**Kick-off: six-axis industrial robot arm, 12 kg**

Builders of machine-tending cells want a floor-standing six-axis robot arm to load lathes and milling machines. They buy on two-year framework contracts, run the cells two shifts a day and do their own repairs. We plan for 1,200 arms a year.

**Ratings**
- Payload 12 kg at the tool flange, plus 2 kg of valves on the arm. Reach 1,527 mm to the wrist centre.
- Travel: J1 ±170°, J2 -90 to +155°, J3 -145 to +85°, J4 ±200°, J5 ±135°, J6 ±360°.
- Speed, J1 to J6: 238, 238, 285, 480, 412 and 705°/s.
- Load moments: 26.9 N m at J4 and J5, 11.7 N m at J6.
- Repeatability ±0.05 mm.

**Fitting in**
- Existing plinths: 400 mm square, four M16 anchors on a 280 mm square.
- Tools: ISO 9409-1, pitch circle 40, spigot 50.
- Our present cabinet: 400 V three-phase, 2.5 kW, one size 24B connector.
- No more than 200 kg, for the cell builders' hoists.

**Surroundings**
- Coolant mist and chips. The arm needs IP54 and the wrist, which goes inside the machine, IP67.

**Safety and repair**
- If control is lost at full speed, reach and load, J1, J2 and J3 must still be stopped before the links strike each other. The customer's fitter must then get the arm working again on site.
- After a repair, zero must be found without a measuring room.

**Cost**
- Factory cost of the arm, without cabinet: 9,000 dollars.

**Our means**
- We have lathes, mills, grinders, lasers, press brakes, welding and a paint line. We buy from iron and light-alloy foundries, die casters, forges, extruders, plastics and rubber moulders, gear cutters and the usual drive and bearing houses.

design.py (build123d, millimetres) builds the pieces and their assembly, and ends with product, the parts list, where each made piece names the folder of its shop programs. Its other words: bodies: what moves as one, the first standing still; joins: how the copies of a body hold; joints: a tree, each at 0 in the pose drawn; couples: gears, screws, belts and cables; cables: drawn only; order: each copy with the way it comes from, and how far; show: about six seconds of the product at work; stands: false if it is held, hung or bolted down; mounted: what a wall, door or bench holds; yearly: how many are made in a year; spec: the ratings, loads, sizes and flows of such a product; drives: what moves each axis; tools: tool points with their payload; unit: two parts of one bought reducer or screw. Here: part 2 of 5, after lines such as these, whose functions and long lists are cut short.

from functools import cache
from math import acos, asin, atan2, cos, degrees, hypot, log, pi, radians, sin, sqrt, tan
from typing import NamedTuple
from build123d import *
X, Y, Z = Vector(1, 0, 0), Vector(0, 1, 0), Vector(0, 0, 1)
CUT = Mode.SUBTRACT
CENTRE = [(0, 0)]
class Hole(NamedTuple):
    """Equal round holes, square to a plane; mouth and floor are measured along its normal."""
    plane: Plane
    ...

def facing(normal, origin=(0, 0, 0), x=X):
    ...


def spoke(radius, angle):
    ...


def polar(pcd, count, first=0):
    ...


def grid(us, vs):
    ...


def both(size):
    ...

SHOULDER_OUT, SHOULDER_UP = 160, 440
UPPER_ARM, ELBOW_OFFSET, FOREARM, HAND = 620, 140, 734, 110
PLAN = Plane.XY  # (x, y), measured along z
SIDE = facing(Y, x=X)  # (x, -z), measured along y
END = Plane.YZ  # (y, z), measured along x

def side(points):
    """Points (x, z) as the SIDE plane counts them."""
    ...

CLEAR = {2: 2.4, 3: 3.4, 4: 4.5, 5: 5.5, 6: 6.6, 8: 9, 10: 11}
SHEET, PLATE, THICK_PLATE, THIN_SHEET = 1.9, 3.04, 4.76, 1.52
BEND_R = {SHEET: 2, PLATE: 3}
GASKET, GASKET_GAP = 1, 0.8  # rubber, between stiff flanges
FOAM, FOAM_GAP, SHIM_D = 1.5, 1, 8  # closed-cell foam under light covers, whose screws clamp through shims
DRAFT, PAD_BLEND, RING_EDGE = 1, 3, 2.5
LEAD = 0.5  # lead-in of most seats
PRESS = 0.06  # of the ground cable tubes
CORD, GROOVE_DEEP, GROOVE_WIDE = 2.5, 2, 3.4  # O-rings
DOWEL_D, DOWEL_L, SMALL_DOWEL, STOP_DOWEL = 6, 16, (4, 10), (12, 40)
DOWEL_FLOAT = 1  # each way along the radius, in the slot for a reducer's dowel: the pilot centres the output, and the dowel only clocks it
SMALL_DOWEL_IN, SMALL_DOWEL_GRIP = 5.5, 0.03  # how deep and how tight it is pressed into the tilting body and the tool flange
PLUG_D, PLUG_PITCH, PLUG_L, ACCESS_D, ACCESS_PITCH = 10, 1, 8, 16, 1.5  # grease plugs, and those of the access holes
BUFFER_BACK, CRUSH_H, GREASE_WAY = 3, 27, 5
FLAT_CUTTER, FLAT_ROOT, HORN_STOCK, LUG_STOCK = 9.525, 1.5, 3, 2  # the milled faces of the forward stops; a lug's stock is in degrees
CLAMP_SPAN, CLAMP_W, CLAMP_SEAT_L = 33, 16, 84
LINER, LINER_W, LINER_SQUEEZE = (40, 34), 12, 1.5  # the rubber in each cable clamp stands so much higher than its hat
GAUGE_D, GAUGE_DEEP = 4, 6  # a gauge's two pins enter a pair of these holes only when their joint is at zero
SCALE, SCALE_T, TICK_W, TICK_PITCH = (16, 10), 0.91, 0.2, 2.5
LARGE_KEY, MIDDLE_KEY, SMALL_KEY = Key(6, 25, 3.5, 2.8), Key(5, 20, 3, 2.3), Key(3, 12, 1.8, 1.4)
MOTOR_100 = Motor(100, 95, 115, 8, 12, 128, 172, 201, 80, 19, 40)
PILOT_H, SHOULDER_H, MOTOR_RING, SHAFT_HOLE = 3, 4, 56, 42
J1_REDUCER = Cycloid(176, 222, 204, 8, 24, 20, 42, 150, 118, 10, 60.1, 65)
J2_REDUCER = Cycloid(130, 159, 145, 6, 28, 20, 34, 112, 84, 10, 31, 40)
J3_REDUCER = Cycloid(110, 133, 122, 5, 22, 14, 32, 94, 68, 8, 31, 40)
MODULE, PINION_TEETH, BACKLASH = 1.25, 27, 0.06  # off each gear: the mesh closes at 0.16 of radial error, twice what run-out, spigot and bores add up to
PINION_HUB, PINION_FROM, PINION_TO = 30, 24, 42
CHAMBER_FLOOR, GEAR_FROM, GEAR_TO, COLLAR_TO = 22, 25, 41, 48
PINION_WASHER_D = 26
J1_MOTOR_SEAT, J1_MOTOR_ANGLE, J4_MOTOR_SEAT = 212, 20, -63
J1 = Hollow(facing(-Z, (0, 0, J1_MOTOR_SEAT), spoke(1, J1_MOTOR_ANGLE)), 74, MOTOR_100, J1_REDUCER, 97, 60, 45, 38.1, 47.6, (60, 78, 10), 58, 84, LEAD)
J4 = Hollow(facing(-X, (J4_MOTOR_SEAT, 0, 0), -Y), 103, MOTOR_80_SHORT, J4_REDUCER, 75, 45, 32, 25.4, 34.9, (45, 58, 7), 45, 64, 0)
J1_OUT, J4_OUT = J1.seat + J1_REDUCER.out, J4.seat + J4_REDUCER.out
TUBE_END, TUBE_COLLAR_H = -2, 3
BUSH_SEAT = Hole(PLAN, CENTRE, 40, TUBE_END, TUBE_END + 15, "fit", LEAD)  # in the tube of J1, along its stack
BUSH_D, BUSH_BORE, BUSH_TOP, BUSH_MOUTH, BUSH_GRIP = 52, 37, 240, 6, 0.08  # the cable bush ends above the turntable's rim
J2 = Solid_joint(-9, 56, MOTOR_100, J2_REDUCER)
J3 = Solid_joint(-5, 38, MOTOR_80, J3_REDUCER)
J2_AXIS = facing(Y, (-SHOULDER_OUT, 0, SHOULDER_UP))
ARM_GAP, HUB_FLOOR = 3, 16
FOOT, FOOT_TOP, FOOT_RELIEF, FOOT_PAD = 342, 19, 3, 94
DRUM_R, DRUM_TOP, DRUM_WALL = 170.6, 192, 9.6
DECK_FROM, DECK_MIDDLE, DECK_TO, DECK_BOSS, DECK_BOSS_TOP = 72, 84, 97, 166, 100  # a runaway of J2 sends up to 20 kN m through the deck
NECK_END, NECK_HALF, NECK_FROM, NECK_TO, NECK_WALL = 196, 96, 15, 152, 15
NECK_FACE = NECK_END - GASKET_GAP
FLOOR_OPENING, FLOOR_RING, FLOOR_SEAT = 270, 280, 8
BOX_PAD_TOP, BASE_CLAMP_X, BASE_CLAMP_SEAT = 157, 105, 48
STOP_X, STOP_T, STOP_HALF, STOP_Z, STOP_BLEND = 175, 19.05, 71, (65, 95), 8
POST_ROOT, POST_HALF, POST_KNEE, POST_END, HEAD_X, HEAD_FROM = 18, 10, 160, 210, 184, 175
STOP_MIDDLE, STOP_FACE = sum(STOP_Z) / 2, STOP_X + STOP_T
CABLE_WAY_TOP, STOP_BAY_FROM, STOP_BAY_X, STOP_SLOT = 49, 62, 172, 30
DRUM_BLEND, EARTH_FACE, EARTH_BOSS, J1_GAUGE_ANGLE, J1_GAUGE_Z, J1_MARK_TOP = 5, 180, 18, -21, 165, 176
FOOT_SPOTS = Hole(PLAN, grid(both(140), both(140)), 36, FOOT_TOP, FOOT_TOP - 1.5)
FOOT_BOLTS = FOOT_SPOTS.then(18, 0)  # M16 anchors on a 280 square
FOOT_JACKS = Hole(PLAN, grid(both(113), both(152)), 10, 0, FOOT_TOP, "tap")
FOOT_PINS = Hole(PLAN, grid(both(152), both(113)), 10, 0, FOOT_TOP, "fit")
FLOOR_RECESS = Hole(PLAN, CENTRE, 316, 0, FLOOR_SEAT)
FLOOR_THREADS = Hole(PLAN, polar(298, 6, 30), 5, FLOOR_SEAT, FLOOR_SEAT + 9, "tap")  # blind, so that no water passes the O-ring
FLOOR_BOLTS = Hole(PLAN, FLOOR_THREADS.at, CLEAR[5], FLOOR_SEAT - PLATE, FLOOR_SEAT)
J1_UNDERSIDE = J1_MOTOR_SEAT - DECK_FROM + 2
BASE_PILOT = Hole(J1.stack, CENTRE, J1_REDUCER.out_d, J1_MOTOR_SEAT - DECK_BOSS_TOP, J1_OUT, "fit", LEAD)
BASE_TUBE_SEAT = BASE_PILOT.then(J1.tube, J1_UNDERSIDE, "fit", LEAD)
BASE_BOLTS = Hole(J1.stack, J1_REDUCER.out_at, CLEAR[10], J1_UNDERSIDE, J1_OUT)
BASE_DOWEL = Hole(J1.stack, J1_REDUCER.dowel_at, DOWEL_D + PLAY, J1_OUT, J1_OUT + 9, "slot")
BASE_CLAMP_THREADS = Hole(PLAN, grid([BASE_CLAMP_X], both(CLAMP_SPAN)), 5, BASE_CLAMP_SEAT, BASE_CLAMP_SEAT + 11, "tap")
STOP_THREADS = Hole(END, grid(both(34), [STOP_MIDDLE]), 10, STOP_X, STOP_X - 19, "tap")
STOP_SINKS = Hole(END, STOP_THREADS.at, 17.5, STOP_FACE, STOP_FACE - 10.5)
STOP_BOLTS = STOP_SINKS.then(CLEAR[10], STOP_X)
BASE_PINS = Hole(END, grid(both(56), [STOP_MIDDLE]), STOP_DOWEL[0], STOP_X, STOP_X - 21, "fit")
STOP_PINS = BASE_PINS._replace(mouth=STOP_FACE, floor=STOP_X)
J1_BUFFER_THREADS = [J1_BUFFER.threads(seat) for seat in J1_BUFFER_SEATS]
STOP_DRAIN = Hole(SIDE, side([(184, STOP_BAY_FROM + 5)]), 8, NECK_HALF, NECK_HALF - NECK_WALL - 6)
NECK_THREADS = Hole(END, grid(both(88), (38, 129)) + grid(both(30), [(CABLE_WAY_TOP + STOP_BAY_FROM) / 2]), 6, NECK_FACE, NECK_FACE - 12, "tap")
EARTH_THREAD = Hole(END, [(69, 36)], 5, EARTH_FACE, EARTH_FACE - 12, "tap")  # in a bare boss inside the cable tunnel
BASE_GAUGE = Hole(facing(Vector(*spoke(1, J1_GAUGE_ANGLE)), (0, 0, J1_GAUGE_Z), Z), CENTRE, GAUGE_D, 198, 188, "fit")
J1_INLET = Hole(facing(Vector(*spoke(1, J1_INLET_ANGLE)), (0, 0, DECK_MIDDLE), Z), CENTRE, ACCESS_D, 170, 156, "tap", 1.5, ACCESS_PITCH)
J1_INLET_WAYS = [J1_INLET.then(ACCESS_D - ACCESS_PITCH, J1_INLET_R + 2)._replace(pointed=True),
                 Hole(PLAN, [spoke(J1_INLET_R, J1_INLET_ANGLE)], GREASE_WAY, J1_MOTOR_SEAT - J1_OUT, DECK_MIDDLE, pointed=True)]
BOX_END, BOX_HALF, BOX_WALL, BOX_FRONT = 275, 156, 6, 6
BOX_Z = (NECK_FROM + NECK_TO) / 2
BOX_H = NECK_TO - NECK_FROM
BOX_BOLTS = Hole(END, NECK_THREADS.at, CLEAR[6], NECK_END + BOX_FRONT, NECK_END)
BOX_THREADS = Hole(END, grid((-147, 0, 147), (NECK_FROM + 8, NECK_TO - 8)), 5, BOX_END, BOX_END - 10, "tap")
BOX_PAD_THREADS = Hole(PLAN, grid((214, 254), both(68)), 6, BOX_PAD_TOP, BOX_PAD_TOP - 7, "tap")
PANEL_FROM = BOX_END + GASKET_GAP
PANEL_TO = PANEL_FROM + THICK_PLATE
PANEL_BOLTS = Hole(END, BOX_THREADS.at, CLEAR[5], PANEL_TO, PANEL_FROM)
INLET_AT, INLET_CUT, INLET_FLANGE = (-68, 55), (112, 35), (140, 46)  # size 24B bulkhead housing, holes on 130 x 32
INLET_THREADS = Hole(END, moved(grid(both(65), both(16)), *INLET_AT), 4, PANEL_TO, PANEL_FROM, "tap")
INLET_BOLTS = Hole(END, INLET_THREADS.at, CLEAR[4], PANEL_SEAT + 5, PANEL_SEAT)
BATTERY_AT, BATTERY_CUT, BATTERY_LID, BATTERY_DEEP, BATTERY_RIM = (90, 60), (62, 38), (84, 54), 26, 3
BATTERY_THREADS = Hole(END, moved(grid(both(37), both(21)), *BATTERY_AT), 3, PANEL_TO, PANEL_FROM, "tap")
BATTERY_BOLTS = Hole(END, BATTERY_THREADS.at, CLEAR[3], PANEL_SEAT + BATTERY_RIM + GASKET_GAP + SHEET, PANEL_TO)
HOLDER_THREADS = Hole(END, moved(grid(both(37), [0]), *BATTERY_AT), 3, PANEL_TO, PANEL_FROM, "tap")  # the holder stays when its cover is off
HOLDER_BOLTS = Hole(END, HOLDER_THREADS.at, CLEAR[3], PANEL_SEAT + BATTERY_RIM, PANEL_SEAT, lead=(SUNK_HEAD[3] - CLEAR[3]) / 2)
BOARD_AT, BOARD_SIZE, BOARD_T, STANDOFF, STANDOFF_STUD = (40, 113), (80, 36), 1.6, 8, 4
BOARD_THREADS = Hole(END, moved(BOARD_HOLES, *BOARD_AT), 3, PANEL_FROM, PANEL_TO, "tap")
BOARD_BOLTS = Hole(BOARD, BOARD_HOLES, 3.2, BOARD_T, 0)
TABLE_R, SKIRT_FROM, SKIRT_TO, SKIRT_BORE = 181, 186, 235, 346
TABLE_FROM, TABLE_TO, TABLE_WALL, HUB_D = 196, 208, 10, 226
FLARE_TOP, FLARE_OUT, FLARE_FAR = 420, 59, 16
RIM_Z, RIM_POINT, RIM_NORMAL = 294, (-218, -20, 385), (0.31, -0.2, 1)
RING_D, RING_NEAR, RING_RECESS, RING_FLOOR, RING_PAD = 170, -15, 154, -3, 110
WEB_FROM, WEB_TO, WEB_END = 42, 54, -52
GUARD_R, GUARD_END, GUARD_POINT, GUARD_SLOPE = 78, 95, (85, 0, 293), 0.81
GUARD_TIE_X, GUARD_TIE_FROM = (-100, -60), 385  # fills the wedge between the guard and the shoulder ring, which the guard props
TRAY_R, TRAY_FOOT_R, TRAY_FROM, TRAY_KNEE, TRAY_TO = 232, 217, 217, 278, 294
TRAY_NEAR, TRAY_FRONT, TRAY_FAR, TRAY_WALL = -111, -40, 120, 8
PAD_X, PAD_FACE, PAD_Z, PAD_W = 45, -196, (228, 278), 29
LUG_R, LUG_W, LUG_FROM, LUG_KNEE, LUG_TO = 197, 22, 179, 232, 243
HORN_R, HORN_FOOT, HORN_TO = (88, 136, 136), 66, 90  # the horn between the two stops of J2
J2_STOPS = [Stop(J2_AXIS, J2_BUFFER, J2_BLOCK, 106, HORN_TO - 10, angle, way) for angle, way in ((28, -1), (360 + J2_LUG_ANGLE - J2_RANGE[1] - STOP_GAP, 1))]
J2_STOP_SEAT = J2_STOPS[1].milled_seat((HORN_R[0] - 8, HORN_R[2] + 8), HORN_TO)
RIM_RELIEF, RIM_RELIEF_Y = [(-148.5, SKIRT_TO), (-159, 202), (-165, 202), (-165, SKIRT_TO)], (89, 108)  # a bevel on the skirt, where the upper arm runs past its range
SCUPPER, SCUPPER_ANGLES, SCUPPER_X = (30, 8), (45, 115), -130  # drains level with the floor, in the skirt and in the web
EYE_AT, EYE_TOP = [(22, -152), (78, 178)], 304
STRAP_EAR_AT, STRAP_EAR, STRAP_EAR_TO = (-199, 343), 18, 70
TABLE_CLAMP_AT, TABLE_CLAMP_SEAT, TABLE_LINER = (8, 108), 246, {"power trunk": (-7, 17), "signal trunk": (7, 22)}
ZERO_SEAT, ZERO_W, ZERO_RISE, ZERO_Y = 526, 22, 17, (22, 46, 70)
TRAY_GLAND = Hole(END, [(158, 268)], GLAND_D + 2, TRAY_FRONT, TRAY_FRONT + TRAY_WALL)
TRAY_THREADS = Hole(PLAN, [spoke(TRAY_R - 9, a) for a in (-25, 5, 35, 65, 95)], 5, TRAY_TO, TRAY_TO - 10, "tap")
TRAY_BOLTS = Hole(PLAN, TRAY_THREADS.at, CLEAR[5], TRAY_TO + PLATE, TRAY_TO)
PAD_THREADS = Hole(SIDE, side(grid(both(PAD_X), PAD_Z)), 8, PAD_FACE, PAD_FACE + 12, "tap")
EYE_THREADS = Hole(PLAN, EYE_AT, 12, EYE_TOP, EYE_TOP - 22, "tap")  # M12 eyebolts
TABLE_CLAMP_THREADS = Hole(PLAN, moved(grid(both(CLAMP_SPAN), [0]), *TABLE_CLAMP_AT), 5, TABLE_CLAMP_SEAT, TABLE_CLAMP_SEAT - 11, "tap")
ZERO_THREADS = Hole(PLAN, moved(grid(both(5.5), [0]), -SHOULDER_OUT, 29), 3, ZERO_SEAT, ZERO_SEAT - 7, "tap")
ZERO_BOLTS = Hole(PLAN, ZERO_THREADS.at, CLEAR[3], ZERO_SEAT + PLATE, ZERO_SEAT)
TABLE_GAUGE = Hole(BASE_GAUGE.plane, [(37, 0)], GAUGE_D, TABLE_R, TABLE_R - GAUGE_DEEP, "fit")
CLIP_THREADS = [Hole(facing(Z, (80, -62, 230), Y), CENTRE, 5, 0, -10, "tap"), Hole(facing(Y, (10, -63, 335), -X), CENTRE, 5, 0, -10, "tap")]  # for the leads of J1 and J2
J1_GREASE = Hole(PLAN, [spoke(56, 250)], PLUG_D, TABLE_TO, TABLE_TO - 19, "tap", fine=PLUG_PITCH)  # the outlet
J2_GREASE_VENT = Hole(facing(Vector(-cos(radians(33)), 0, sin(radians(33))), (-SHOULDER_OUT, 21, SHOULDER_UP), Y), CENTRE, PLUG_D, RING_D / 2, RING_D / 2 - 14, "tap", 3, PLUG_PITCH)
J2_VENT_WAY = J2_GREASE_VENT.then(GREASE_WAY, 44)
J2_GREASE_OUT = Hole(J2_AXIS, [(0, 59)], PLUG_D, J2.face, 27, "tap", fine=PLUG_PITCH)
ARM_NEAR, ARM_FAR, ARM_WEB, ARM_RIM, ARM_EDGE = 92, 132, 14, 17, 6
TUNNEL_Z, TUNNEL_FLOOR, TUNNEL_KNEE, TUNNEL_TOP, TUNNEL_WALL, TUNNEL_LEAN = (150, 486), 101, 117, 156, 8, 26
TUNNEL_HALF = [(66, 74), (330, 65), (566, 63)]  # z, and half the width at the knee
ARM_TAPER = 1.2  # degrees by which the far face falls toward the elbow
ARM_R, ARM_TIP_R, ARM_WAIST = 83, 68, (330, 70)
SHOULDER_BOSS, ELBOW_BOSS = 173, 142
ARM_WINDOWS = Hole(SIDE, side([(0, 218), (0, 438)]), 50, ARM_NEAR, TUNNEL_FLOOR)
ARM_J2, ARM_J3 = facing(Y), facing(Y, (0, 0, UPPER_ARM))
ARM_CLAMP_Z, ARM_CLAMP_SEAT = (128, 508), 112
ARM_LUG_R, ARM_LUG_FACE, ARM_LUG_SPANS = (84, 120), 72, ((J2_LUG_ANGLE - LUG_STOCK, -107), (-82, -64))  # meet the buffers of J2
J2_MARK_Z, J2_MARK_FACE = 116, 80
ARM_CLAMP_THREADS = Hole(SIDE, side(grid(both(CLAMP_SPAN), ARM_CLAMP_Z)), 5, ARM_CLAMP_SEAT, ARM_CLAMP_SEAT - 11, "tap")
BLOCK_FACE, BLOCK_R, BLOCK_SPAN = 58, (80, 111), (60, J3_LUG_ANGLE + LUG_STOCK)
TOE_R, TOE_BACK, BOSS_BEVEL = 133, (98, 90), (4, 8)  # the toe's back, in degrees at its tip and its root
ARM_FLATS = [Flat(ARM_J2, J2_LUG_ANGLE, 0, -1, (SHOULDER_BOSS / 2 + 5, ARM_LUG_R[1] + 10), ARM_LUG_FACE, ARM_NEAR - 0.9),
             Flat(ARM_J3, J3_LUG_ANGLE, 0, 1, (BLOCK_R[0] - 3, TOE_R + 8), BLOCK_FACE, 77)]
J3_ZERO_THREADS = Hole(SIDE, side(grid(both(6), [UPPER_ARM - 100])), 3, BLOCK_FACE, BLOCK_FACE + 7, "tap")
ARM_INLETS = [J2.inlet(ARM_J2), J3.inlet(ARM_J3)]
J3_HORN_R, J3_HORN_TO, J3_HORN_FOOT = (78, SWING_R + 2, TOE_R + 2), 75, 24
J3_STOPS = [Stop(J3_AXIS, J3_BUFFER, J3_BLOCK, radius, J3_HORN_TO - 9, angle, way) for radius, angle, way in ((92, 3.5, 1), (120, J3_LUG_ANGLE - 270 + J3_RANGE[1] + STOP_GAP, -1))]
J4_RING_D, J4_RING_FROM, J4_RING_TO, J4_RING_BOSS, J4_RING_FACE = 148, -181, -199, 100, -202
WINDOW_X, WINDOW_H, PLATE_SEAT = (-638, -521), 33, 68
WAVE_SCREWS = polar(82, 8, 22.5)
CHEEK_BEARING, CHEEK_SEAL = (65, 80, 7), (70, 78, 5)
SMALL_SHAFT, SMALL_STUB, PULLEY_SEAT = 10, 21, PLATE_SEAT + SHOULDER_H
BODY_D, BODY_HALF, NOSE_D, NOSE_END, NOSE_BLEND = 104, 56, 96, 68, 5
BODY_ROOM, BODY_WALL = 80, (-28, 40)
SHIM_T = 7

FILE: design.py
J6_SEAT = NOSE_END + SHIM_T
J6_AXIS = facing(-X, x=Y)
BODY_RELIEF = Hole(SIDE, CENTRE, 76, -BODY_HALF, -42)
BODY_PILOT = BODY_RELIEF.then(60, -36, "fit", LEAD)
BODY_BOLTS = Hole(SIDE, polar(34, 6), CLEAR[5], BODY_WALL[0], BODY_PILOT.floor)
BODY_SEAT_D = 44  # the milled face under the heads of those screws
BODY_PIN = Hole(SIDE, [spoke(24, 30)], SMALL_DOWEL[0] - SMALL_DOWEL_GRIP, BODY_PILOT.floor, BODY_PILOT.floor + SMALL_DOWEL_IN, "fit")
BODY_PIN_DRILLED = BODY_PIN.then(3.8, BODY_PIN.floor + 0.6)._replace(pointed=True)  # the drill runs on past the reamer
BODY_PIN_VENT = BODY_PIN.then(3.2, BODY_WALL[0])  # too small to let the pin into the mitre gears' room
SEAT_PILOT = Hole(SIDE, CENTRE, 46, BODY_HALF, BODY_WALL[1], "fit", LEAD)
SEAT_THREADS = Hole(SIDE, polar(55, 6), 4, BODY_HALF, BODY_HALF - 12, "tap")
NOSE_PILOT = Hole(J6_AXIS, CENTRE, 64, NOSE_END, 45, "fit", LEAD)
NOSE_THREADS = Hole(J6_AXIS, WAVE_SCREWS, 4, NOSE_END, NOSE_END - 13, "tap")
# The gauge holes of J5 and of J6, whose gauge takes the flange by its pin hole, and the mitre gears' grease inlet and outlet
BODY_GAUGES = [Hole(PLAN, [place], GAUGE_D, d / 2, d / 2 - GAUGE_DEEP, "fit") for place, d in (((0, 48), BODY_D), ((8 - NOSE_END, 0), NOSE_D))]
BODY_GREASE = [Hole(facing(Vector(u, 0, v), (0, y, 0), Y), CENTRE, PLUG_D, BODY_D / 2, BODY_ROOM / 2, "tap", 1, PLUG_PITCH) for (u, v), y in ((spoke(1, 80), 22), (spoke(1, 20), -12))]
J5_CASE_SINKS = Hole(PLAN, WAVE_SCREWS, 7.4, -8, -4)
J5_CASE_BOLTS = J5_CASE_SINKS.then(CLEAR[4], 0)
J5_OUT_THREADS = Hole(PLAN, BODY_BOLTS.at, 5, 32, 22, "tap")
J5_OUT_PIN = Hole(PLAN, BODY_PIN.at, SMALL_DOWEL[0], J5_OUT_THREADS.mouth, J5_OUT_THREADS.mouth - SMALL_DOWEL[1] / 2)
J6_CASE_SINKS = Hole(PLAN, WAVE_SCREWS, 7.4, 11, 6.5)
J6_CASE_BOLTS = J6_CASE_SINKS.then(CLEAR[4], 0)
SHIM_BOLTS = Hole(PLAN, WAVE_SCREWS, CLEAR[4], SHIM_T, 0)

# Cross-shaft cartridge, measured from the wrist centre
SHAFT_BEARING, SHAFT_BEARINGS_AT = (10, 26, 8), (36, 64)
SEAT_FROM, SEAT_COLLAR, CAP_FROM, CAP_T = 33, CHEEK_SEAL[0], SHAFT_BEARINGS_AT[1] + SHAFT_BEARING[2], 3.42
CAP_NIP = 0.4  # the seat ends so far short of the bearings, so that the cap clamps their rings
SEAT_COLLAR_TO, SEAT_TO = CAP_FROM - CHEEK_BEARING[2], CAP_FROM - CAP_NIP
SPACER_L = SHAFT_BEARINGS_AT[1] - SHAFT_BEARINGS_AT[0] - SHAFT_BEARING[2]
SHAFT_FROM, SHAFT_TO, SEAT_GROOVE = 16, PLATE_SEAT + SMALL_STUB, 48
SHAFT_THREADS = [Hole(PLAN, CENTRE, 4, SHAFT_FROM, SHAFT_FROM + 10, "tap"), Hole(PLAN, CENTRE, 4, SHAFT_TO, SHAFT_TO - 10, "tap")]
GEAR_KEY_AT, PULLEY_KEY_AT = SHAFT_FROM + 8.5, PULLEY_SEAT + 8.5
SEAT_BOLTS = Hole(PLAN, SEAT_THREADS.at, CLEAR[4], SEAT_TO, BODY_HALF)
CAP_BOLTS = Hole(PLAN, SEAT_THREADS.at, CLEAR[4], CAP_FROM + CAP_T, CAP_FROM)
MITRE_MODULE, MITRE_TEETH, MITRE_FRONT, MITRE_BACK, MITRE_WASHER_D, MITRE_HUB, MITRE_RIM = 2, 20, 15.5, 32, 14, 26, 26
MITRE_SPIRAL, MITRE_BACKLASH, MITRE_LEAD = 35, 0.05, 220  # the spiral teeth turn into mesh at that lead
CROSS_AXIS = SIDE.rotated((0, 180 + 180 / MITRE_TEETH, 0))

# Tool flange, ISO 9409-1-40: pitch circle 40, spigot 50, recess 25
FLANGE_D, FLANGE_FROM, FLANGE_SEAT, FLANGE_STEP, SPIGOT_D, RECESS_D, RECESS_DEEP, OUTPUT_D = 76, 88, 92, 101, 50, 25, 5, 70
TOOL_THREADS = Hole(PLAN, polar(40, 8, 90)[1:], 6, HAND, HAND - 9, "tap")
TOOL_PIN = Hole(PLAN, [(0, 20)], 6, HAND, HAND - 8, "fit")
FLANGE_SINKS = Hole(PLAN, polar(63, 16), 6, FLANGE_STEP, FLANGE_STEP - 3.5)
FLANGE_BOLTS = FLANGE_SINKS.then(CLEAR[3], FLANGE_SEAT)
J6_OUT_THREADS = Hole(PLAN, FLANGE_SINKS.at, 3, FLANGE_SEAT - J6_SEAT, 11.5, "tap")
FLANGE_PIN = Hole(PLAN, [spoke(24, 22.5)], SMALL_DOWEL[0] - SMALL_DOWEL_GRIP, FLANGE_SEAT, FLANGE_SEAT + SMALL_DOWEL_IN, "fit")
J6_OUT_PIN = Hole(PLAN, FLANGE_PIN.at, SMALL_DOWEL[0], J6_OUT_THREADS.mouth, J6_OUT_THREADS.mouth - SMALL_DOWEL[1] / 2)


# ================================================================ Features that many pieces share
def drill(*holes):
    for hole in holes:
        if hole.kind == "slot":
            prism(hole.plane, dowel_slot(hole), hole.mouth, hole.floor, mode=CUT)
            continue
        with Locations(*hole.places()):
            Cylinder(hole.d / 2, abs(hole.mouth - hole.floor), align=(Align.CENTER, Align.CENTER, Align.MAX), mode=CUT)
            if hole.lead:
                Cone(hole.d / 2, hole.d / 2 + hole.lead, hole.lead, align=(Align.CENTER, Align.CENTER, Align.MAX), mode=CUT)
            if hole.pointed:
                with Locations((0, 0, -abs(hole.mouth - hole.floor))):
                    Cone(0, hole.d / 2, 0.3 * hole.d, align=(Align.CENTER, Align.CENTER, Align.MAX), mode=CUT)


def dowel_slot(hole):
    with BuildSketch(mode=Mode.PRIVATE) as slot:
        for u, v in hole.at:
            with Locations((u, v)):
                SlotCenterToCenter(2 * DOWEL_FLOAT, hole.d, degrees(atan2(v, u)))
    return slot.sketch


def boss(plane, d, start, end, at=CENTRE, taper=0, mode=Mode.ADD):
    """Round bosses of diameter d at start, narrowing by taper toward end."""
    with Locations(*Hole(plane, at, d, start, end).places()):
        low = (Align.CENTER, Align.CENTER, Align.MAX)
        if taper:
            Cone(d / 2 - abs(end - start) * tan(radians(taper)), d / 2, abs(end - start), align=low, mode=mode)
        else:
            Cylinder(d / 2, abs(end - start), align=low, mode=mode)


def prism(plane, sketch, start, end, taper=0, mode=Mode.ADD):
    """A sketch, laid on the plane at start and drawn out to end."""
    for face in (plane.offset(start) * sketch).faces():
        extrude(face, abs(end - start), plane.z_dir * (1 if end > start else -1), taper=taper, mode=mode)


def blend(builder, radius):
    """Rounds the root of the feature that was added last."""
    fillet(builder.edges(Select.NEW), radius)


def outline(points, radius=0):
    with BuildSketch(mode=Mode.PRIVATE) as shape:
        area = sum(a[0] * b[1] - b[0] * a[1] for a, b in zip(points, [*points[1:], points[0]]))
        Polygon(*(points if area > 0 else points[::-1]), align=None)
        if radius:
            fillet(shape.vertices(), radius)
    return shape.sketch


def panel(width, height, radius=0, at=CENTRE):
    with BuildSketch(mode=Mode.PRIVATE) as shape:
        with Locations(*at):
            if 2 * radius >= min(width, height):
                SlotOverall(max(width, height), min(width, height), rotation=90 * (height > width))
            elif radius:
                RectangleRounded(width, height, radius)
            else:
                Rectangle(width, height)
    return shape.sketch


def oval(width, height=None, at=CENTRE):
    with BuildSketch(mode=Mode.PRIVATE) as shape:
        with Locations(*at):
            Ellipse(width / 2, height / 2) if height else Circle(width / 2)
    return shape.sketch


def between(u0, u1, v0, v1, radius=0):
    return panel(abs(u1 - u0), abs(v1 - v0), radius, [((u0 + u1) / 2, (v0 + v1) / 2)])


def sector(radii, span):
    """Part of a ring, between two angles."""
    with BuildSketch(mode=Mode.PRIVATE) as plan:
        Circle(radii[1])
        Circle(radii[0], mode=CUT)
        add(outline([(0, 0), *(spoke(200, angle) for angle in span)]), mode=Mode.INTERSECT)
        fillet(plan.vertices(), 3)
    return plan.sketch


def horn(stops, radii, start, end, heel=0):
    """The lug between the seats of two stops, with stock on the forward one: its inner radius, and its outer at each seat."""
    (first, second), (inner, outer, tip) = stops, radii
    back = spoke(hypot(*first.corner(outer)), (first.angle + second.angle) / 2)
    heels = [second.corner(tip, -heel)] if heel else []
    prism(first.plane, outline([first.corner(inner), first.corner(outer), back, *heels, second.corner(tip, HORN_STOCK), second.corner(inner, HORN_STOCK)], 1), start, end)


def rebate(face):
    """What the cutter takes away in front of a milled face."""
    (start, end), plane = face.line(FLAT_CUTTER / 2), face.plane
    with BuildSketch(mode=Mode.PRIVATE) as plan:
        SlotArc(Edge.make_line(start, end), FLAT_CUTTER)
    with BuildPart(mode=Mode.PRIVATE) as room:
        prism(plane, plan.sketch, face.top, face.floor)
        fillet(room.faces().sort_by(Axis(plane.origin, plane.z_dir * (face.top - face.floor)))[0].edges(), FLAT_ROOT)
    return room.part


def rounded_ring(plane, d, near, far):
    """A joint's housing, with its edge on the motor's side rounded."""
    with BuildSketch(mode=Mode.PRIVATE) as half:
        add(between(0, d / 2, near, far))
        fillet(half.vertices().sort_by_distance((d / 2, near))[0], RING_EDGE)
    turned(half.sketch, plane)


def turned(profile, plane=PLAN, mode=Mode.ADD):
    """A profile (radius, height) revolved about the plane's normal."""
    half = Plane(plane.origin, plane.x_dir, -plane.y_dir) * (outline(profile) if isinstance(profile, list) else profile)
    revolve(half.faces(), Axis(plane.origin, plane.z_dir), mode=mode)


def sleeve(bore, d, start, end, edge=0.3):
    """The profile of a ring with its edges broken."""
    r, big = bore / 2, d / 2
    return [(r + edge, start), (big - edge, start), (big, start + edge), (big, end - edge), (big - edge, end), (r + edge, end), (r, end - edge), (r, start + edge)]


def face_groove(bore, start):
    """The profile of the groove for an O-ring of that bore, in a face square to its axis."""
    return between(bore / 2 - 0.2, bore / 2 - 0.2 + GROOVE_WIDE, start, start + GROOVE_DEEP)


def squircle(plane, place, u0, u1, v0, v1, above, below=None):
    """A section between an ellipse (fullness 2) and a rectangle."""
    points = []
    for k in range(32):
        c, s = spoke(1, k * 360 / 32)
        n = above if s >= 0 else below or above
        r = (abs(c) ** n + abs(s) ** n) ** (-1 / n)
        points.append(plane.from_local_coords(((u0 + u1) / 2 + (u1 - u0) / 2 * r * c, (v0 + v1) / 2 + (v1 - v0) / 2 * r * s, place)))
    return Face(Wire(Edge.make_spline(points, periodic=True, parameters=list(range(33)))))


def keyseat(shaft, key, middle):
    """The closed slot for a key, on the +x side of a shaft along z."""
    prism(END, panel(key.width, key.length, key.width / 2, [(0, middle)]), shaft / 2 - key.sunk, shaft, mode=CUT)


def keyway(bore, key, start, end):
    prism(PLAN, between(0, bore / 2 + key.hub, *both(key.width / 2)), start, end, mode=CUT)


def flank(module, teeth, radius, backlash):
    """Half the angle, in degrees, that an involute tooth of 20 degrees takes up at a radius."""
    pitch = module * teeth / 2
    involute = lambda angle: tan(angle) - angle
    roll = acos(min(pitch * cos(radians(20)) / radius, 1))
    return degrees((pi * module / 2 - backlash) / (2 * pitch) + involute(radians(20)) - involute(roll))


def spur(teeth):
    """The outline of a spur gear, with a tooth on +x."""
    root, tip = MODULE * (teeth / 2 - 1.25), MODULE * (teeth / 2 + 1)
    radii = [root + (tip - root) * k / 4 for k in range(5)]
    half = [flank(MODULE, teeth, r, BACKLASH) for r in radii]
    with BuildSketch(mode=Mode.PRIVATE) as gear:
        with BuildLine():
            for k in range(teeth):
                middle, step = 360 * k / teeth, 360 / teeth
                Spline(*[spoke(r, middle - h) for r, h in zip(radii, half)])
                RadiusArc(spoke(tip, middle - half[-1]), spoke(tip, middle + half[-1]), -tip)
                Spline(*[spoke(r, middle + h) for r, h in zip(radii, half)])
                RadiusArc(spoke(root, middle + half[0]), spoke(root, middle + step - half[0]), -root)
        make_face()
    return gear.sketch


def folded(path, thickness=SHEET):
    """The section of a strip of sheet that is bent at right angles; path runs along its middle."""
    ways = [(Vector(b) - Vector(a)).normalized() for a, b in zip(path, path[1:])]
    lefts = [Z.cross(way) * thickness / 2 for way in ways]
    shifts = [lefts[0], *(a + b for a, b in zip(lefts, lefts[1:])), lefts[-1]]
    with BuildSketch(mode=Mode.PRIVATE) as strip:
        add(outline([tuple(Vector(p) + s)[:2] for p, s in zip(path, shifts)] + [tuple(Vector(p) - s)[:2] for p, s in zip(path, shifts)][::-1]))
        for corner, shift, before, after in zip(path[1:], shifts[1:], ways, ways[1:]):
            inward = shift * before.cross(after).Z
            fillet(strip.vertices().sort_by_distance(Vector(corner) + inward)[0], BEND_R[thickness])
            fillet(strip.vertices().sort_by_distance(Vector(corner) - inward)[0], BEND_R[thickness] + thickness)
    return strip.sketch


def flat(plane, sketch, start, end, *holes):
    """A piece cut from sheet."""
    with BuildPart() as piece:
        prism(plane, sketch, start, end)
        drill(*holes)
    return piece.part


def ring(profile, *holes):
    """A turned piece."""
    with BuildPart() as piece:
        turned(profile)
        drill(*holes)
    return piece.part


def machined(casting, rooms, *holes):
    """A casting with its cores drawn and its seats and holes cut."""
    with BuildPart() as piece:
        add(casting)
        for room in rooms:
            add(room, mode=CUT)
        drill(*holes)
    return piece.part


# ================================================================ Base
def drum_blend():
    """The fillet round the drum's foot, which runs out over the sides of the plate."""
    r, top = DRUM_R + DRUM_BLEND, FOOT_TOP + DRUM_BLEND
    with BuildPart() as cove:
        turned(between(DRUM_R - 2, r, FOOT_TOP, top) - oval(2 * DRUM_BLEND, at=[(r, top)]))
        prism(PLAN, panel(FOOT, FOOT, 3), FOOT_RELIEF, top, DRAFT, Mode.INTERSECT)
    return cove.part


@cache
def base_outside():
    with BuildPart() as base:
        prism(PLAN, panel(FOOT, FOOT, 3), FOOT_RELIEF, FOOT_TOP, DRAFT)
        corner = (FOOT - FOOT_PAD) / 2
        prism(PLAN, panel(FOOT_PAD, FOOT_PAD, 3, grid(both(corner), both(corner))), FOOT_RELIEF, 0, DRAFT)
        boss(PLAN, 2 * DRUM_R, FOOT_TOP, DRUM_TOP, taper=DRAFT)
        add(drum_blend())
        prism(END, between(-NECK_HALF, NECK_HALF, NECK_FROM, NECK_TO, 5), 130, NECK_FACE)
        prism(END, stop_bay(), STOP_BAY_X, NECK_FACE, mode=CUT)
        prism(END, stop_foot(), STOP_BAY_X, STOP_X)
        prism(PLAN, between(146, 184, -80, -62, 3), NECK_TO - 2, J1_MARK_TOP, DRAFT)  # zero mark of J1
    return base.part


def neck_mouth(inset=0):
    return between(*both(NECK_HALF - NECK_WALL - inset), NECK_FROM + 8 + inset, CABLE_WAY_TOP - inset, 6)


def stop_bay():
    return between(*both(NECK_HALF - NECK_WALL), STOP_BAY_FROM, NECK_TO - NECK_WALL, 6) + between(*both(STOP_SLOT), STOP_MIDDLE, NECK_TO)


def stop_foot():
    return between(*both(STOP_HALF), *STOP_Z, STOP_MIDDLE - STOP_Z[0])


@cache
def base_rooms():
    """The room over the deck, and the room under it with the cable tunnel."""
    r, bulge = DRUM_R - DRUM_WALL, DECK_BOSS / 2
    with BuildPart() as upper:
        turned([(0, DECK_BOSS_TOP), (bulge, DECK_BOSS_TOP), (bulge + 6, DECK_TO), (r - 8, DECK_TO), (r - 1, DECK_TO + 6), (r - 1, DRUM_TOP), (0, DRUM_TOP)])
    with BuildPart() as lower:
        turned([(0, FOOT_RELIEF), (FLOOR_OPENING / 2, FOOT_RELIEF), (FLOOR_OPENING / 2, FOOT_TOP), (r - 5, FOOT_TOP), (r, FOOT_TOP + 5), (r, DECK_FROM - 5), (r - 5, DECK_FROM),
                (bulge - 8, DECK_FROM), (bulge - 10, DECK_FROM - 2), (0, DECK_FROM - 2)])
        prism(PLAN, panel(CLAMP_W, CLAMP_SEAT_L, 6, [(BASE_CLAMP_X, 0)]), BASE_CLAMP_SEAT, DECK_FROM + 1, mode=CUT)
        boss(PLAN, 17, FOOT_TOP - 1, FOOT_TOP + 6, FLOOR_THREADS.at, taper=3, mode=CUT)
        prism(END, neck_mouth(), 125, NECK_FACE)
        y, z = EARTH_THREAD.at[0]
        prism(END, between(y - EARTH_BOSS / 2, NECK_HALF, z - EARTH_BOSS / 2, z + EARTH_BOSS / 2, EARTH_BOSS / 2), EARTH_FACE - 18, EARTH_FACE, mode=CUT)
    return upper.part, lower.part

def make_base():
    with BuildPart() as base:
        add(machined(base_outside(), base_rooms()))
        drill(FOOT_SPOTS, FOOT_BOLTS, FOOT_JACKS, FOOT_PINS, FLOOR_RECESS, FLOOR_THREADS, BASE_PILOT, BASE_TUBE_SEAT, BASE_BOLTS, BASE_DOWEL, BASE_CLAMP_THREADS,
              STOP_THREADS, BASE_PINS, STOP_DRAIN, NECK_THREADS, EARTH_THREAD, BASE_GAUGE, J1_INLET, *J1_INLET_WAYS)
        turned(face_groove(FLOOR_RING, FLOOR_SEAT), mode=CUT)
    return base.part


def stop_outline():
    with BuildSketch(mode=Mode.PRIVATE) as plan:
        half = [(POST_ROOT, STOP_Z[1]), (POST_HALF, POST_KNEE), (POST_HALF, POST_END)]
        add(stop_foot())
        add(outline(half + [(-y, z) for y, z in half[::-1]]))
        for way in both(1):
            for (y, z), radius in zip(half, (STOP_BLEND, 60, 1)):
                fillet(plan.vertices().sort_by_distance((way * y, z))[0], radius)
    return plan.sketch


def make_j1_stop():
    """A tapered post with a buffer on each side of its head; the turntable's lug meets them 100 above its root, just past each end of the range.

    The drive's peak torque stresses it to 200 MPa. A runaway at full speed, reach and load (850 J with the rotor) bends it all along its taper:
    the head goes 30 aside at 31 kN and leans 33 degrees, still under the lug, and the milled flanks stretch by 15%. It is then replaced.
    """
    with BuildPart() as stop:
        prism(END, stop_outline(), STOP_X, STOP_FACE)
        prism(END, between(*both(POST_ROOT), HEAD_FROM, POST_END), STOP_X, HEAD_X, mode=CUT)  # room for the turntable's skirt
        drill(STOP_SINKS, STOP_BOLTS, STOP_PINS, *J1_BUFFER_THREADS)
    return stop.part


def make_bottom_plate():
    return flat(PLAN, Circle(FLOOR_RECESS.d / 2 - 1), FLOOR_BOLTS.mouth, FLOOR_BOLTS.floor, FLOOR_BOLTS)


def gasket(plane, sketch, seat, bolts):
    """Cut from rubber sheet, and drawn at its free thickness."""
    return flat(plane, sketch, seat, seat + GASKET, bolts._replace(mouth=seat + GASKET, floor=seat))


def foam_gasket(plane, sketch, seat, screws):
    """Cut from closed-cell foam, with room for a shim at each screw, and drawn at its free thickness."""
    return flat(plane, sketch - oval(SHIM_D, at=screws.at), seat, seat + FOAM)


def make_neck_gasket():
    return gasket(END, between(*both(NECK_HALF), NECK_FROM, NECK_TO, 5) - neck_mouth() - stop_bay(), NECK_FACE, BOX_BOLTS)


def box_outline(inset=0):
    return panel(2 * (BOX_HALF - inset), BOX_H - 2 * inset, 5, [(0, BOX_Z)])


def box_mouth(inset=0):
    """The opening of the box, inside its six screw bosses."""
    with BuildSketch(mode=Mode.PRIVATE) as mouth:
        add(box_outline(BOX_WALL + inset))
        with Locations(*BOX_THREADS.at):
            Circle(7 + inset, mode=CUT)
    return mouth.sketch


@cache
def box_outside():
    with BuildPart() as box:
        prism(END, box_outline(), BOX_END, NECK_END, DRAFT)
        prism(END, panel(24, 10, 2, grid(both(68), [BOX_PAD_TOP - 4.6])), BOX_END, NECK_END + 6, DRAFT)  # pads for the transport bracket
    return box.part


@cache
def box_rooms():
    with BuildPart() as room:
        loft([END.offset(x) * box_mouth(inset).face() for x, inset in ((BOX_END, 0), (NECK_END + BOX_FRONT, 1.3))], ruled=True)
        prism(END, neck_mouth(1), NECK_END, NECK_END + BOX_FRONT)
    return (room.part,)


def make_connector_box():
    return machined(box_outside(), box_rooms(), BOX_BOLTS, BOX_THREADS, BOX_PAD_THREADS)


def make_panel_gasket():
    return gasket(END, box_outline() - box_mouth(), BOX_END, PANEL_BOLTS)


def make_inlet_gasket():
    return gasket(END, panel(*INLET_FLANGE, 5, [INLET_AT]) - panel(*INLET_CUT, 2, [INLET_AT]), PANEL_TO, INLET_BOLTS)


def make_battery_gasket():
    return gasket(END, panel(*BATTERY_LID, 4, [BATTERY_AT]) - panel(*BATTERY_CUT, 3, [BATTERY_AT]) - oval(HOLDER_BOLTS.d, at=HOLDER_BOLTS.at), PANEL_TO, BATTERY_BOLTS)


def make_connector_plate():
    windows = panel(*INLET_CUT, 2, [INLET_AT]) + panel(*BATTERY_CUT, 3, [BATTERY_AT])
    return flat(END, box_outline() - windows, PANEL_FROM, PANEL_TO, PANEL_BOLTS, INLET_THREADS, BATTERY_THREADS, HOLDER_THREADS, BOARD_THREADS)


def make_battery_cover():
    return flat(END, panel(*BATTERY_LID, 4, [BATTERY_AT]), BATTERY_BOLTS.mouth - SHEET, BATTERY_BOLTS.mouth, BATTERY_BOLTS)


def make_battery_board():
    return flat(PLAN, panel(*BOARD_SIZE), 0, BOARD_T, BOARD_BOLTS._replace(plane=PLAN))


# ================================================================ Turntable
def flare(inset):
    """The tub, which leans forward from the round table into the shoulder ring."""
    def section(z):
        share = (z - SKIRT_TO) / (FLARE_TOP - SKIRT_TO)
        out, far = FLARE_OUT * share / 2, FLARE_FAR * share / 2
        return PLAN.offset(z) * oval(2 * (TABLE_R + out - inset), 2 * (TABLE_R + far - inset) if share else None, [(-out, far)])
    with BuildPart() as tub:
        loft([section(SKIRT_TO).face(), section(FLARE_TOP).face()], ruled=True)
    return tub.part


def tray(inset):
    """The cable tray, or with an inset the room in it."""
    with BuildPart() as trough:
        turned([(0, TRAY_FROM + inset), (TRAY_FOOT_R - inset - 4, TRAY_FROM + inset), (TRAY_FOOT_R - inset + 1, TRAY_FROM + inset + 4),
                (TRAY_R - inset, TRAY_KNEE), (TRAY_R - inset, TRAY_TO + inset), (0, TRAY_TO + inset)])
        front, near = TRAY_FRONT + inset, TRAY_NEAR + inset
        back = GUARD_END - TRAY_WALL + inset
        plan = [(back, near), (250, near), (250, 250), (front, 250), (front, TRAY_FAR - inset), (back, TRAY_FAR - inset)]
        prism(PLAN, outline(plan), TABLE_TO, TRAY_TO + 20, mode=Mode.INTERSECT)
    return trough.part


@cache
def turntable_outside():
    with BuildPart() as tub:
        add(flare(0))
        high, middle = PAD_Z[1] - PAD_Z[0] + PAD_W - 2, sum(PAD_Z) / 2
        for x in both(PAD_X):  # the pads' blends are drawn as bevels
            prism(SIDE, panel(PAD_W, high, 12, side([(x, middle)])), -168, PAD_FACE)
            root = facing(Vector(x, -sqrt(TABLE_R ** 2 - x ** 2), 0), (0, 0, middle), Z)
            prism(root, panel(high + 14, PAD_W + 14, 19), TABLE_R - 4, TABLE_R + 5, 45)
        add(flare(TABLE_WALL), mode=CUT)
        prism(PLAN, outline([(-300, WEB_TO), (0, WEB_TO), (0, TRAY_NEAR + 2), (300, TRAY_NEAR + 2), (300, 300), (-300, 300)]), SKIRT_FROM, FLARE_TOP, mode=CUT)
        with BuildPart(mode=CUT):
            prism(PLAN, between(-300, 300, -300, RING_NEAR + 2), RIM_Z, FLARE_TOP + 1)
            split(bisect_by=Plane(RIM_POINT, z_dir=RIM_NORMAL), keep=Keep.TOP)
    with BuildPart() as guard:
        boss(PLAN, 2 * GUARD_R, TABLE_TO - 1, 430)
        prism(PLAN, between(*GUARD_TIE_X, RING_NEAR, WEB_FROM + 1), GUARD_TIE_FROM, SHOULDER_UP)
        boss(PLAN, 2 * (GUARD_R - TRAY_WALL), TABLE_FROM, 440, mode=CUT)
        prism(PLAN, outline([(-100, WEB_TO - 1), (WEB_END - 1, WEB_TO - 1), (WEB_END - 1, 10), (0, 10), (0, -100), (100, -100), (100, 100), (-100, 100)]), TABLE_FROM, 440, mode=CUT)
        prism(PLAN, between(0, GUARD_END - 1, -GUARD_R, -GUARD_R + TRAY_WALL), TABLE_TO - 1, 430)
        split(bisect_by=Plane(GUARD_POINT, z_dir=(GUARD_SLOPE, 0, 1)), keep=Keep.BOTTOM)
    with BuildPart() as lug:  # meets the buffers of J1
        root = 7 - TABLE_R
        prism(SIDE, outline(side([(root, LUG_FROM), (-LUG_R, LUG_FROM), (-LUG_R, LUG_KNEE), (-TABLE_R, LUG_TO), (root, LUG_TO)])), *both(LUG_W / 2))
        fillet([edge for edge in lug.edges() if edge.center().X < root - 1], PAD_BLEND)
    with BuildSketch() as skirt:  # with the blends of the lug
        Circle(TABLE_R)
        add(between(-TABLE_R - 2 * PAD_BLEND, root, *both(LUG_W / 2)))
        for way in both(1):
            fillet(skirt.vertices().sort_by_distance((-TABLE_R, way * LUG_W / 2))[0], PAD_BLEND)
    with BuildPart() as table:
        prism(PLAN, skirt.sketch, SKIRT_FROM, SKIRT_TO)
        add(tray(0))
        add(tray(TRAY_WALL), mode=CUT)
        boss(PLAN, 2 * (TABLE_R - TABLE_WALL), TABLE_TO, TRAY_TO + 1, mode=CUT)
        boss(PLAN, SKIRT_BORE, SKIRT_FROM, TABLE_FROM, mode=CUT)
        boss(PLAN, HUB_D + 2, TABLE_FROM + 1, J1_MOTOR_SEAT - J1.seat, taper=DRAFT)
        prism(PLAN, between(TRAY_FRONT, TRAY_FRONT + TRAY_WALL, TRAY_FAR, TABLE_R - 4), TABLE_TO - 1, TRAY_TO)
        prism(PLAN, between(GUARD_END - TRAY_WALL, 142, TRAY_NEAR, TRAY_NEAR + TRAY_WALL) + between(GUARD_END - TRAY_WALL, GUARD_END, TRAY_NEAR, -GUARD_R + TRAY_WALL), TABLE_TO - 1, TRAY_TO)
        add(tub.part)
        add(guard.part)
        prism(SIDE, outline(side([(-167, TABLE_TO - 1), (-167, SKIRT_TO), (-223, 410), (-76, 436), (WEB_END, 408), (WEB_END, TABLE_TO - 1)])), WEB_FROM, WEB_TO)
        rounded_ring(J2_AXIS, RING_D, RING_NEAR, J2.seat)
        boss(J2_AXIS, RING_RECESS, RING_NEAR - 1, RING_FLOOR, taper=3, mode=CUT)
        prism(J2_AXIS, panel(RING_PAD, RING_PAD, 12), RING_FLOOR, J2.face)
        boss(J2_AXIS, 19, RING_FLOOR, J2_GREASE_OUT.mouth, J2_GREASE_OUT.at)
        under = (J2_STOPS[0].angle + 7, J2_STOPS[1].angle - 3)  # the wall is thick on both sides under the horn
        prism(J2_AXIS, sector((RING_D / 2 - 5, HORN_R[1] - 8), under), WEB_FROM - 8, WEB_TO)
        prism(J2_AXIS, sector((RING_D / 2 + 5, HORN_R[1] - 8), under), WEB_TO, HORN_FOOT)
        horn(J2_STOPS, HORN_R, WEB_TO - 1, HORN_TO)
        for seat, tall in zip(CLIP_THREADS, (23, 9)):
            boss(seat.plane, 17, 0, -tall)
        prism(SIDE, panel(STRAP_EAR, STRAP_EAR, 3, side([STRAP_EAR_AT])), WEB_FROM + 1, STRAP_EAR_TO)  # ear for the transport strap
        prism(PLAN, panel(ZERO_W + 4, 28, 3, [(-SHOULDER_OUT, 32)]), ZERO_SEAT - 10, ZERO_SEAT)
        prism(J1.stack, panel(MOTOR_100.frame + 2, MOTOR_100.frame + 2, 8, [(J1.distance, 0)]), 5, 0)
        boss(J1.stack, J1.bearing[1], 5, 0)
        add(lug.part)
        for place, foot in zip(EYE_AT, (TABLE_TO - 1, TRAY_FROM + 1)):
            boss(PLAN, 30, foot, EYE_TOP, [place])
        boss(PLAN, 15, TRAY_KNEE - 2, TRAY_TO, TRAY_THREADS.at)
        prism(PLAN, panel(CLAMP_SEAT_L, CLAMP_W, 6, [TABLE_CLAMP_AT]), TABLE_TO - 1, TABLE_CLAMP_SEAT)
        scupper = between(*both(SCUPPER[0] / 2), TABLE_TO, TABLE_TO + SCUPPER[1], 3)
        for angle in SCUPPER_ANGLES:
            prism(END.rotated((0, 0, angle)), scupper, TABLE_R - TABLE_WALL - 3, TABLE_R + 1, mode=CUT)
        prism(Plane.XZ, Pos(SCUPPER_X, 0) * scupper, 1 - WEB_FROM, -1 - WEB_TO, mode=CUT)
        prism(SIDE, outline(side(RIM_RELIEF)), *RIM_RELIEF_Y, mode=CUT)
    return table.part


@cache
def turntable_rooms():
    """The grease chambers of J1 and J2."""
    with BuildPart() as lower:
        boss(J1.stack, J1_REDUCER.pilot - 6, J1.seat, CHAMBER_FLOOR)
    with BuildPart() as upper:
        boss(J2_AXIS, 94, J2.seat, J2.face + 14)
    return lower.part, upper.part


def make_turntable():
    return machined(turntable_outside(), [*turntable_rooms(), rebate(J2_STOP_SEAT)], *J1.motor_side(), *J1.reducer_side(), *J2.motor_side(J2_AXIS), *J2.reducer_side(J2_AXIS),
                    TRAY_GLAND, TRAY_THREADS, PAD_THREADS, EYE_THREADS, TABLE_CLAMP_THREADS, ZERO_THREADS, *(stop.threads for stop in J2_STOPS), *CLIP_THREADS,
                    J1_GREASE, J2_GREASE_VENT, J2_VENT_WAY, J2_GREASE_OUT, TABLE_GAUGE)


def make_tray_cover():
    with BuildSketch() as plan:
        Circle(TRAY_R + 1)
        add(outline([(GUARD_END + 1, TRAY_NEAR), (250, TRAY_NEAR), (250, 250), (TRAY_FRONT, 250), (TRAY_FRONT, TRAY_FAR - 6), (GUARD_END + 1, TRAY_FAR - 6)]), mode=Mode.INTERSECT)
        with Locations(spoke(J1.distance, J1_MOTOR_ANGLE)):
            Circle(76, mode=CUT)
            SlotCenterPoint((0, 0), spoke(74, J1_MOTOR_ANGLE), 62, mode=CUT)  # for the leads of the J1 motor
        with Locations(EYE_AT[1]):
            Circle(17, mode=CUT)
    return flat(PLAN, plan.sketch, TRAY_TO, TRAY_BOLTS.mouth, TRAY_BOLTS)


def make_crush_block(stop):
    return flat(PLAN, panel(*stop.block), 0, CRUSH_H, stop.bolts)


def make_j2_crush_block():
    return make_crush_block(J2_STOPS[0])


def make_j3_crush_block():
    return make_crush_block(J3_STOPS[0])


ZERO_PATH = [(ZERO_Y[0], ZERO_SEAT + PLATE / 2), (ZERO_Y[1], ZERO_SEAT + PLATE / 2), (ZERO_Y[1], ZERO_SEAT + ZERO_RISE), (ZERO_Y[2], ZERO_SEAT + ZERO_RISE)]


def make_j2_zero_plate():
    return flat(END, folded(ZERO_PATH, PLATE), -SHOULDER_OUT - ZERO_W / 2, -SHOULDER_OUT + ZERO_W / 2, ZERO_BOLTS)


# ================================================================ Bought spur gears, and the cable tubes of J1 and J4
def make_pinion():
    with BuildPart() as pinion:
        prism(PLAN, spur(PINION_TEETH), PINION_FROM, PINION_TO)
        boss(PLAN, PINION_HUB, SHOULDER_H, PINION_FROM)
        drill(Hole(PLAN, CENTRE, MOTOR_100.shaft, SHOULDER_H, PINION_TO, "fit", LEAD))
        keyway(MOTOR_100.shaft, LARGE_KEY, SHOULDER_H, PINION_TO)
    return pinion.part


def make_pinion_washer():
    return flat(PLAN, Circle(PINION_WASHER_D / 2) - Circle(CLEAR[6] / 2), 0, PLATE)


def make_centre_gear(joint):
    with BuildPart() as gear:
        prism(PLAN, spur(joint.teeth), GEAR_FROM, GEAR_TO)
        boss(PLAN, joint.sleeve + 6, CHAMBER_FLOOR, GEAR_FROM)
        drill(Hole(PLAN, CENTRE, joint.sleeve, GEAR_TO, CHAMBER_FLOOR, "fit", LEAD), joint.gear_sinks, joint.gear_bolts)
    return gear.part


def make_j1_centre_gear():
    return make_centre_gear(J1)


def make_j4_centre_gear():
    return make_centre_gear(J4)


def cable_tube_profile(joint):
    """Along the joint's stack: the seal runs near the free end, and the other is pressed in up to the collar."""
    bore, r, seat, collar = joint.tube_bore / 2, joint.tube / 2, (joint.tube + PRESS) / 2, joint.tube_collar / 2
    free = [(bore + 1, TUBE_END), (r - 1, TUBE_END), (r, TUBE_END + 2)]
    if joint is J1:
        end = J1_UNDERSIDE
        held = [(r, J1_OUT - TUBE_COLLAR_H), (collar, J1_OUT - TUBE_COLLAR_H), (collar, J1_OUT), (seat, J1_OUT), (seat, end - 1), (seat - LEAD, end)]
    else:
        face = J4_MOTOR_SEAT - J4_RING_FACE
        end = face + TUBE_COLLAR_H
        held = [(r, J4_OUT - 1), (seat, J4_OUT), (seat, face), (collar, face), (collar, end)]
    return [*free, *held, (bore + 1, end), (bore, end - 1), (bore, TUBE_END + 1)]


def make_j1_cable_tube():
    return ring(cable_tube_profile(J1), BUSH_SEAT)


def make_cable_bush():
    """Pressed into the tube of J1. The cables slide on its bell mouth, and its skirt keeps drips from the lip seal."""
    r, spigot, seat = BUSH_BORE / 2, (BUSH_SEAT.d + BUSH_GRIP) / 2, J1_MOTOR_SEAT - TUBE_END
    foot = J1_MOTOR_SEAT - BUSH_SEAT.floor + LEAD
    with BuildSketch() as half:
        add(outline([(r, foot), (spigot - LEAD, foot), (spigot, foot + LEAD), (spigot, seat), (BUSH_D / 2, seat), (BUSH_D / 2, BUSH_TOP), (r, BUSH_TOP)]))
        fillet(half.vertices().sort_by_distance((r, BUSH_TOP))[0], BUSH_MOUTH)
    return ring(half.sketch)


def make_j4_cable_tube():
    return ring(cable_tube_profile(J4))


# ================================================================ Upper arm
def arm_outline(inset):
    """Two round ends and a slight waist, as the SIDE plane counts them."""
    low, waist, high = ARM_R - inset, ARM_WAIST[1] - inset, ARM_TIP_R - inset
    with BuildSketch(mode=Mode.PRIVATE) as plan:
        with BuildLine():
            ThreePointArc((-low, 0), (0, low), (low, 0))
            ThreePointArc((low, 0), (waist, -ARM_WAIST[0]), (high, -UPPER_ARM))
            ThreePointArc((high, -UPPER_ARM), (0, -UPPER_ARM - high), (-high, -UPPER_ARM))
            ThreePointArc((-high, -UPPER_ARM), (-waist, -ARM_WAIST[0]), (-low, 0))
        make_face()
    return plan.face()


ARM_PARTING = ARM_NEAR + ARM_EDGE


def tunnel(inset, floor):
    """The hood along the far face, or with an inset the room in it."""
    def section(z, half):
        slope = TUNNEL_LEAN / (TUNNEL_TOP - TUNNEL_KNEE)
        knee, roof = half - inset * hypot(1, slope), TUNNEL_TOP - inset
        top = knee - slope * (roof - TUNNEL_KNEE)
        right = [(knee, floor), (knee, TUNNEL_KNEE), (top, roof)]
        return (PLAN.offset(z) * outline(right + [(-x, y) for x, y in right[::-1]], 4)).face()
    with BuildPart() as hood:
        loft([section(*row) for row in TUNNEL_HALF], ruled=True)
    return hood.part


@cache
def arm_hood():
    (start, _), (end, _) = TUNNEL_HALF[0], TUNNEL_HALF[-1]
    with BuildPart() as hood:
        add(tunnel(0, ARM_PARTING))
        ramps = [(ARM_NEAR, start), (TUNNEL_KNEE + 6, start), (TUNNEL_TOP + 1, TUNNEL_Z[0] - 30), (TUNNEL_TOP + 1, TUNNEL_Z[1] + 30), (TUNNEL_KNEE, end), (ARM_NEAR, end)]
        prism(END, outline(ramps), *both(ARM_R), mode=Mode.INTERSECT)
    return hood.part


def block_outline():
    """The block that meets the buffers of J3, with the toe at its forward end."""
    (inner, outer), (tip, root) = BLOCK_R, TOE_BACK
    with BuildSketch(mode=Mode.PRIVATE) as plan:
        Circle(outer)
        add(outline([(0, 0), spoke(outer, root), spoke(TOE_R, tip), spoke(TOE_R, BLOCK_SPAN[1])]))
        Circle(inner, mode=CUT)
        add(outline([(0, 0), *(spoke(200, angle) for angle in BLOCK_SPAN)]), mode=Mode.INTERSECT)
        fillet(plan.vertices(), 3)
    return plan.sketch

@cache
def arm_outside():
    with BuildPart() as arm:
        edge = [(ARM_EDGE * 0.6, ARM_NEAR, 0), (1.2, ARM_NEAR + 2.2, 0), (0, ARM_PARTING, 0), (0.7, ARM_FAR - 2.5, ARM_TAPER), (3, ARM_FAR, ARM_TAPER)]
        loft([Pos(0, y, 0) * Rot(lean, 0, 0) * (SIDE * arm_outline(inset)) for inset, y, lean in edge], ruled=True)
        for span in ARM_LUG_SPANS:
            prism(ARM_J2, sector(ARM_LUG_R, span), ARM_NEAR + 1, ARM_LUG_FACE, 2)
            blend(arm, PAD_BLEND)
        r, lip = SHOULDER_BOSS / 2, J2.seat + J2_REDUCER.thick + ARM_GAP
        knee = lip + BOSS_BEVEL[1]
        turned([(0, lip), (r - BOSS_BEVEL[0], lip), (r - (ARM_PARTING - knee) * tan(radians(DRAFT)), knee), (r, ARM_PARTING), (0, ARM_PARTING)], ARM_J2)
        boss(ARM_J2, SHOULDER_BOSS, ARM_PARTING, ARM_FAR - 5, taper=DRAFT)
        boss(ARM_J3, ELBOW_BOSS + 1, ARM_PARTING, J3.seat + J3_REDUCER.thick + ARM_GAP, taper=DRAFT)
        boss(ARM_J3, ELBOW_BOSS + 1, ARM_PARTING, ARM_FAR - 18, taper=DRAFT)
        add(arm_hood())
        prism(ARM_J3, block_outline(), ARM_NEAR + 1, BLOCK_FACE, 2)
        blend(arm, PAD_BLEND)
        prism(ARM_J3, sector((ARM_TIP_R - 2, BLOCK_R[0] + 6), (BLOCK_SPAN[0] + 5, BLOCK_SPAN[1] - 5)), ARM_NEAR + 1, J3_HORN_TO + 1, 2)  # ties the block to the hub
        prism(SIDE, panel(SCALE[0] + 2, 16, 3, side([(0, J2_MARK_Z)])), ARM_NEAR + 1, J2_MARK_FACE, 2)  # zero mark of J2
        blend(arm, PAD_BLEND)
    return arm.part


@cache
def arm_rooms():
    """The tunnel, the open channel at each end with its clamp's rib, and the pocket of the elbow's hub."""
    floor = ARM_NEAR + ARM_WEB
    with BuildPart() as closed:
        add(tunnel(TUNNEL_WALL, TUNNEL_FLOOR))
        prism(PLAN, between(*both(ARM_R), ARM_NEAR, TUNNEL_TOP), *TUNNEL_Z, mode=Mode.INTERSECT)
    with BuildPart() as channel:
        sides = [(ARM_RIM + 4, floor), (ARM_RIM + 1.2, floor + 3), (ARM_RIM, ARM_FAR + 4)]
        loft([SIDE.offset(y) * arm_outline(inset) for inset, y in sides], ruled=True)
        add(arm_hood(), mode=CUT)
        add(tunnel(TUNNEL_WALL, floor))
        for mouth, (end, _) in zip(TUNNEL_Z, TUNNEL_HALF[::2]):
            prism(PLAN, between(*both(CLAMP_SEAT_L / 2), floor, TUNNEL_TOP + 1), mouth, end)
        add(closed.part)
        prism(SIDE, panel(170, 20, 0, side(grid([0], ARM_CLAMP_Z))), floor - 1, ARM_CLAMP_SEAT, 3, mode=CUT)
        boss(ARM_J3, 92, floor + 1, J3.out + HUB_FLOOR, taper=3)
    return (channel.part,)


def make_upper_arm():
    return machined(arm_outside(), [*arm_rooms(), *map(rebate, ARM_FLATS)], ARM_WINDOWS, *J2.arm_side(ARM_J2), *J3.arm_side(ARM_J3), ARM_CLAMP_THREADS, J3_ZERO_THREADS, *ARM_INLETS)


CLAMP_HALF, CLAMP_TOP = (LINER[0] + SHEET) / 2, LINER[1] + SHEET / 2
CLAMP_PATH = [(-CLAMP_SPAN - 7, SHEET / 2), (-CLAMP_HALF, SHEET / 2), (-CLAMP_HALF, CLAMP_TOP), (CLAMP_HALF, CLAMP_TOP), (CLAMP_HALF, SHEET / 2), (CLAMP_SPAN + 7, SHEET / 2)]
CLAMP_BOLTS = Hole(PLAN, grid(both(CLAMP_SPAN), [0]), CLEAR[5], SHEET, 0)


def make_cable_clamp():
    return flat(Plane.XZ, folded(CLAMP_PATH), *both(CLAMP_W / 2), CLAMP_BOLTS)


def make_liner(*cables):
    """Rubber that the clamp squeezes onto its cables, each (diameter, place); drawn at its free height. The slits that they are laid in by are left out."""
    block = between(*both(LINER[0] / 2), 0, LINER[1] + LINER_SQUEEZE, BEND_R[SHEET])
    return flat(Plane.XZ, block - [oval(d, at=[place]) for d, place in cables], *both(LINER_W / 2))
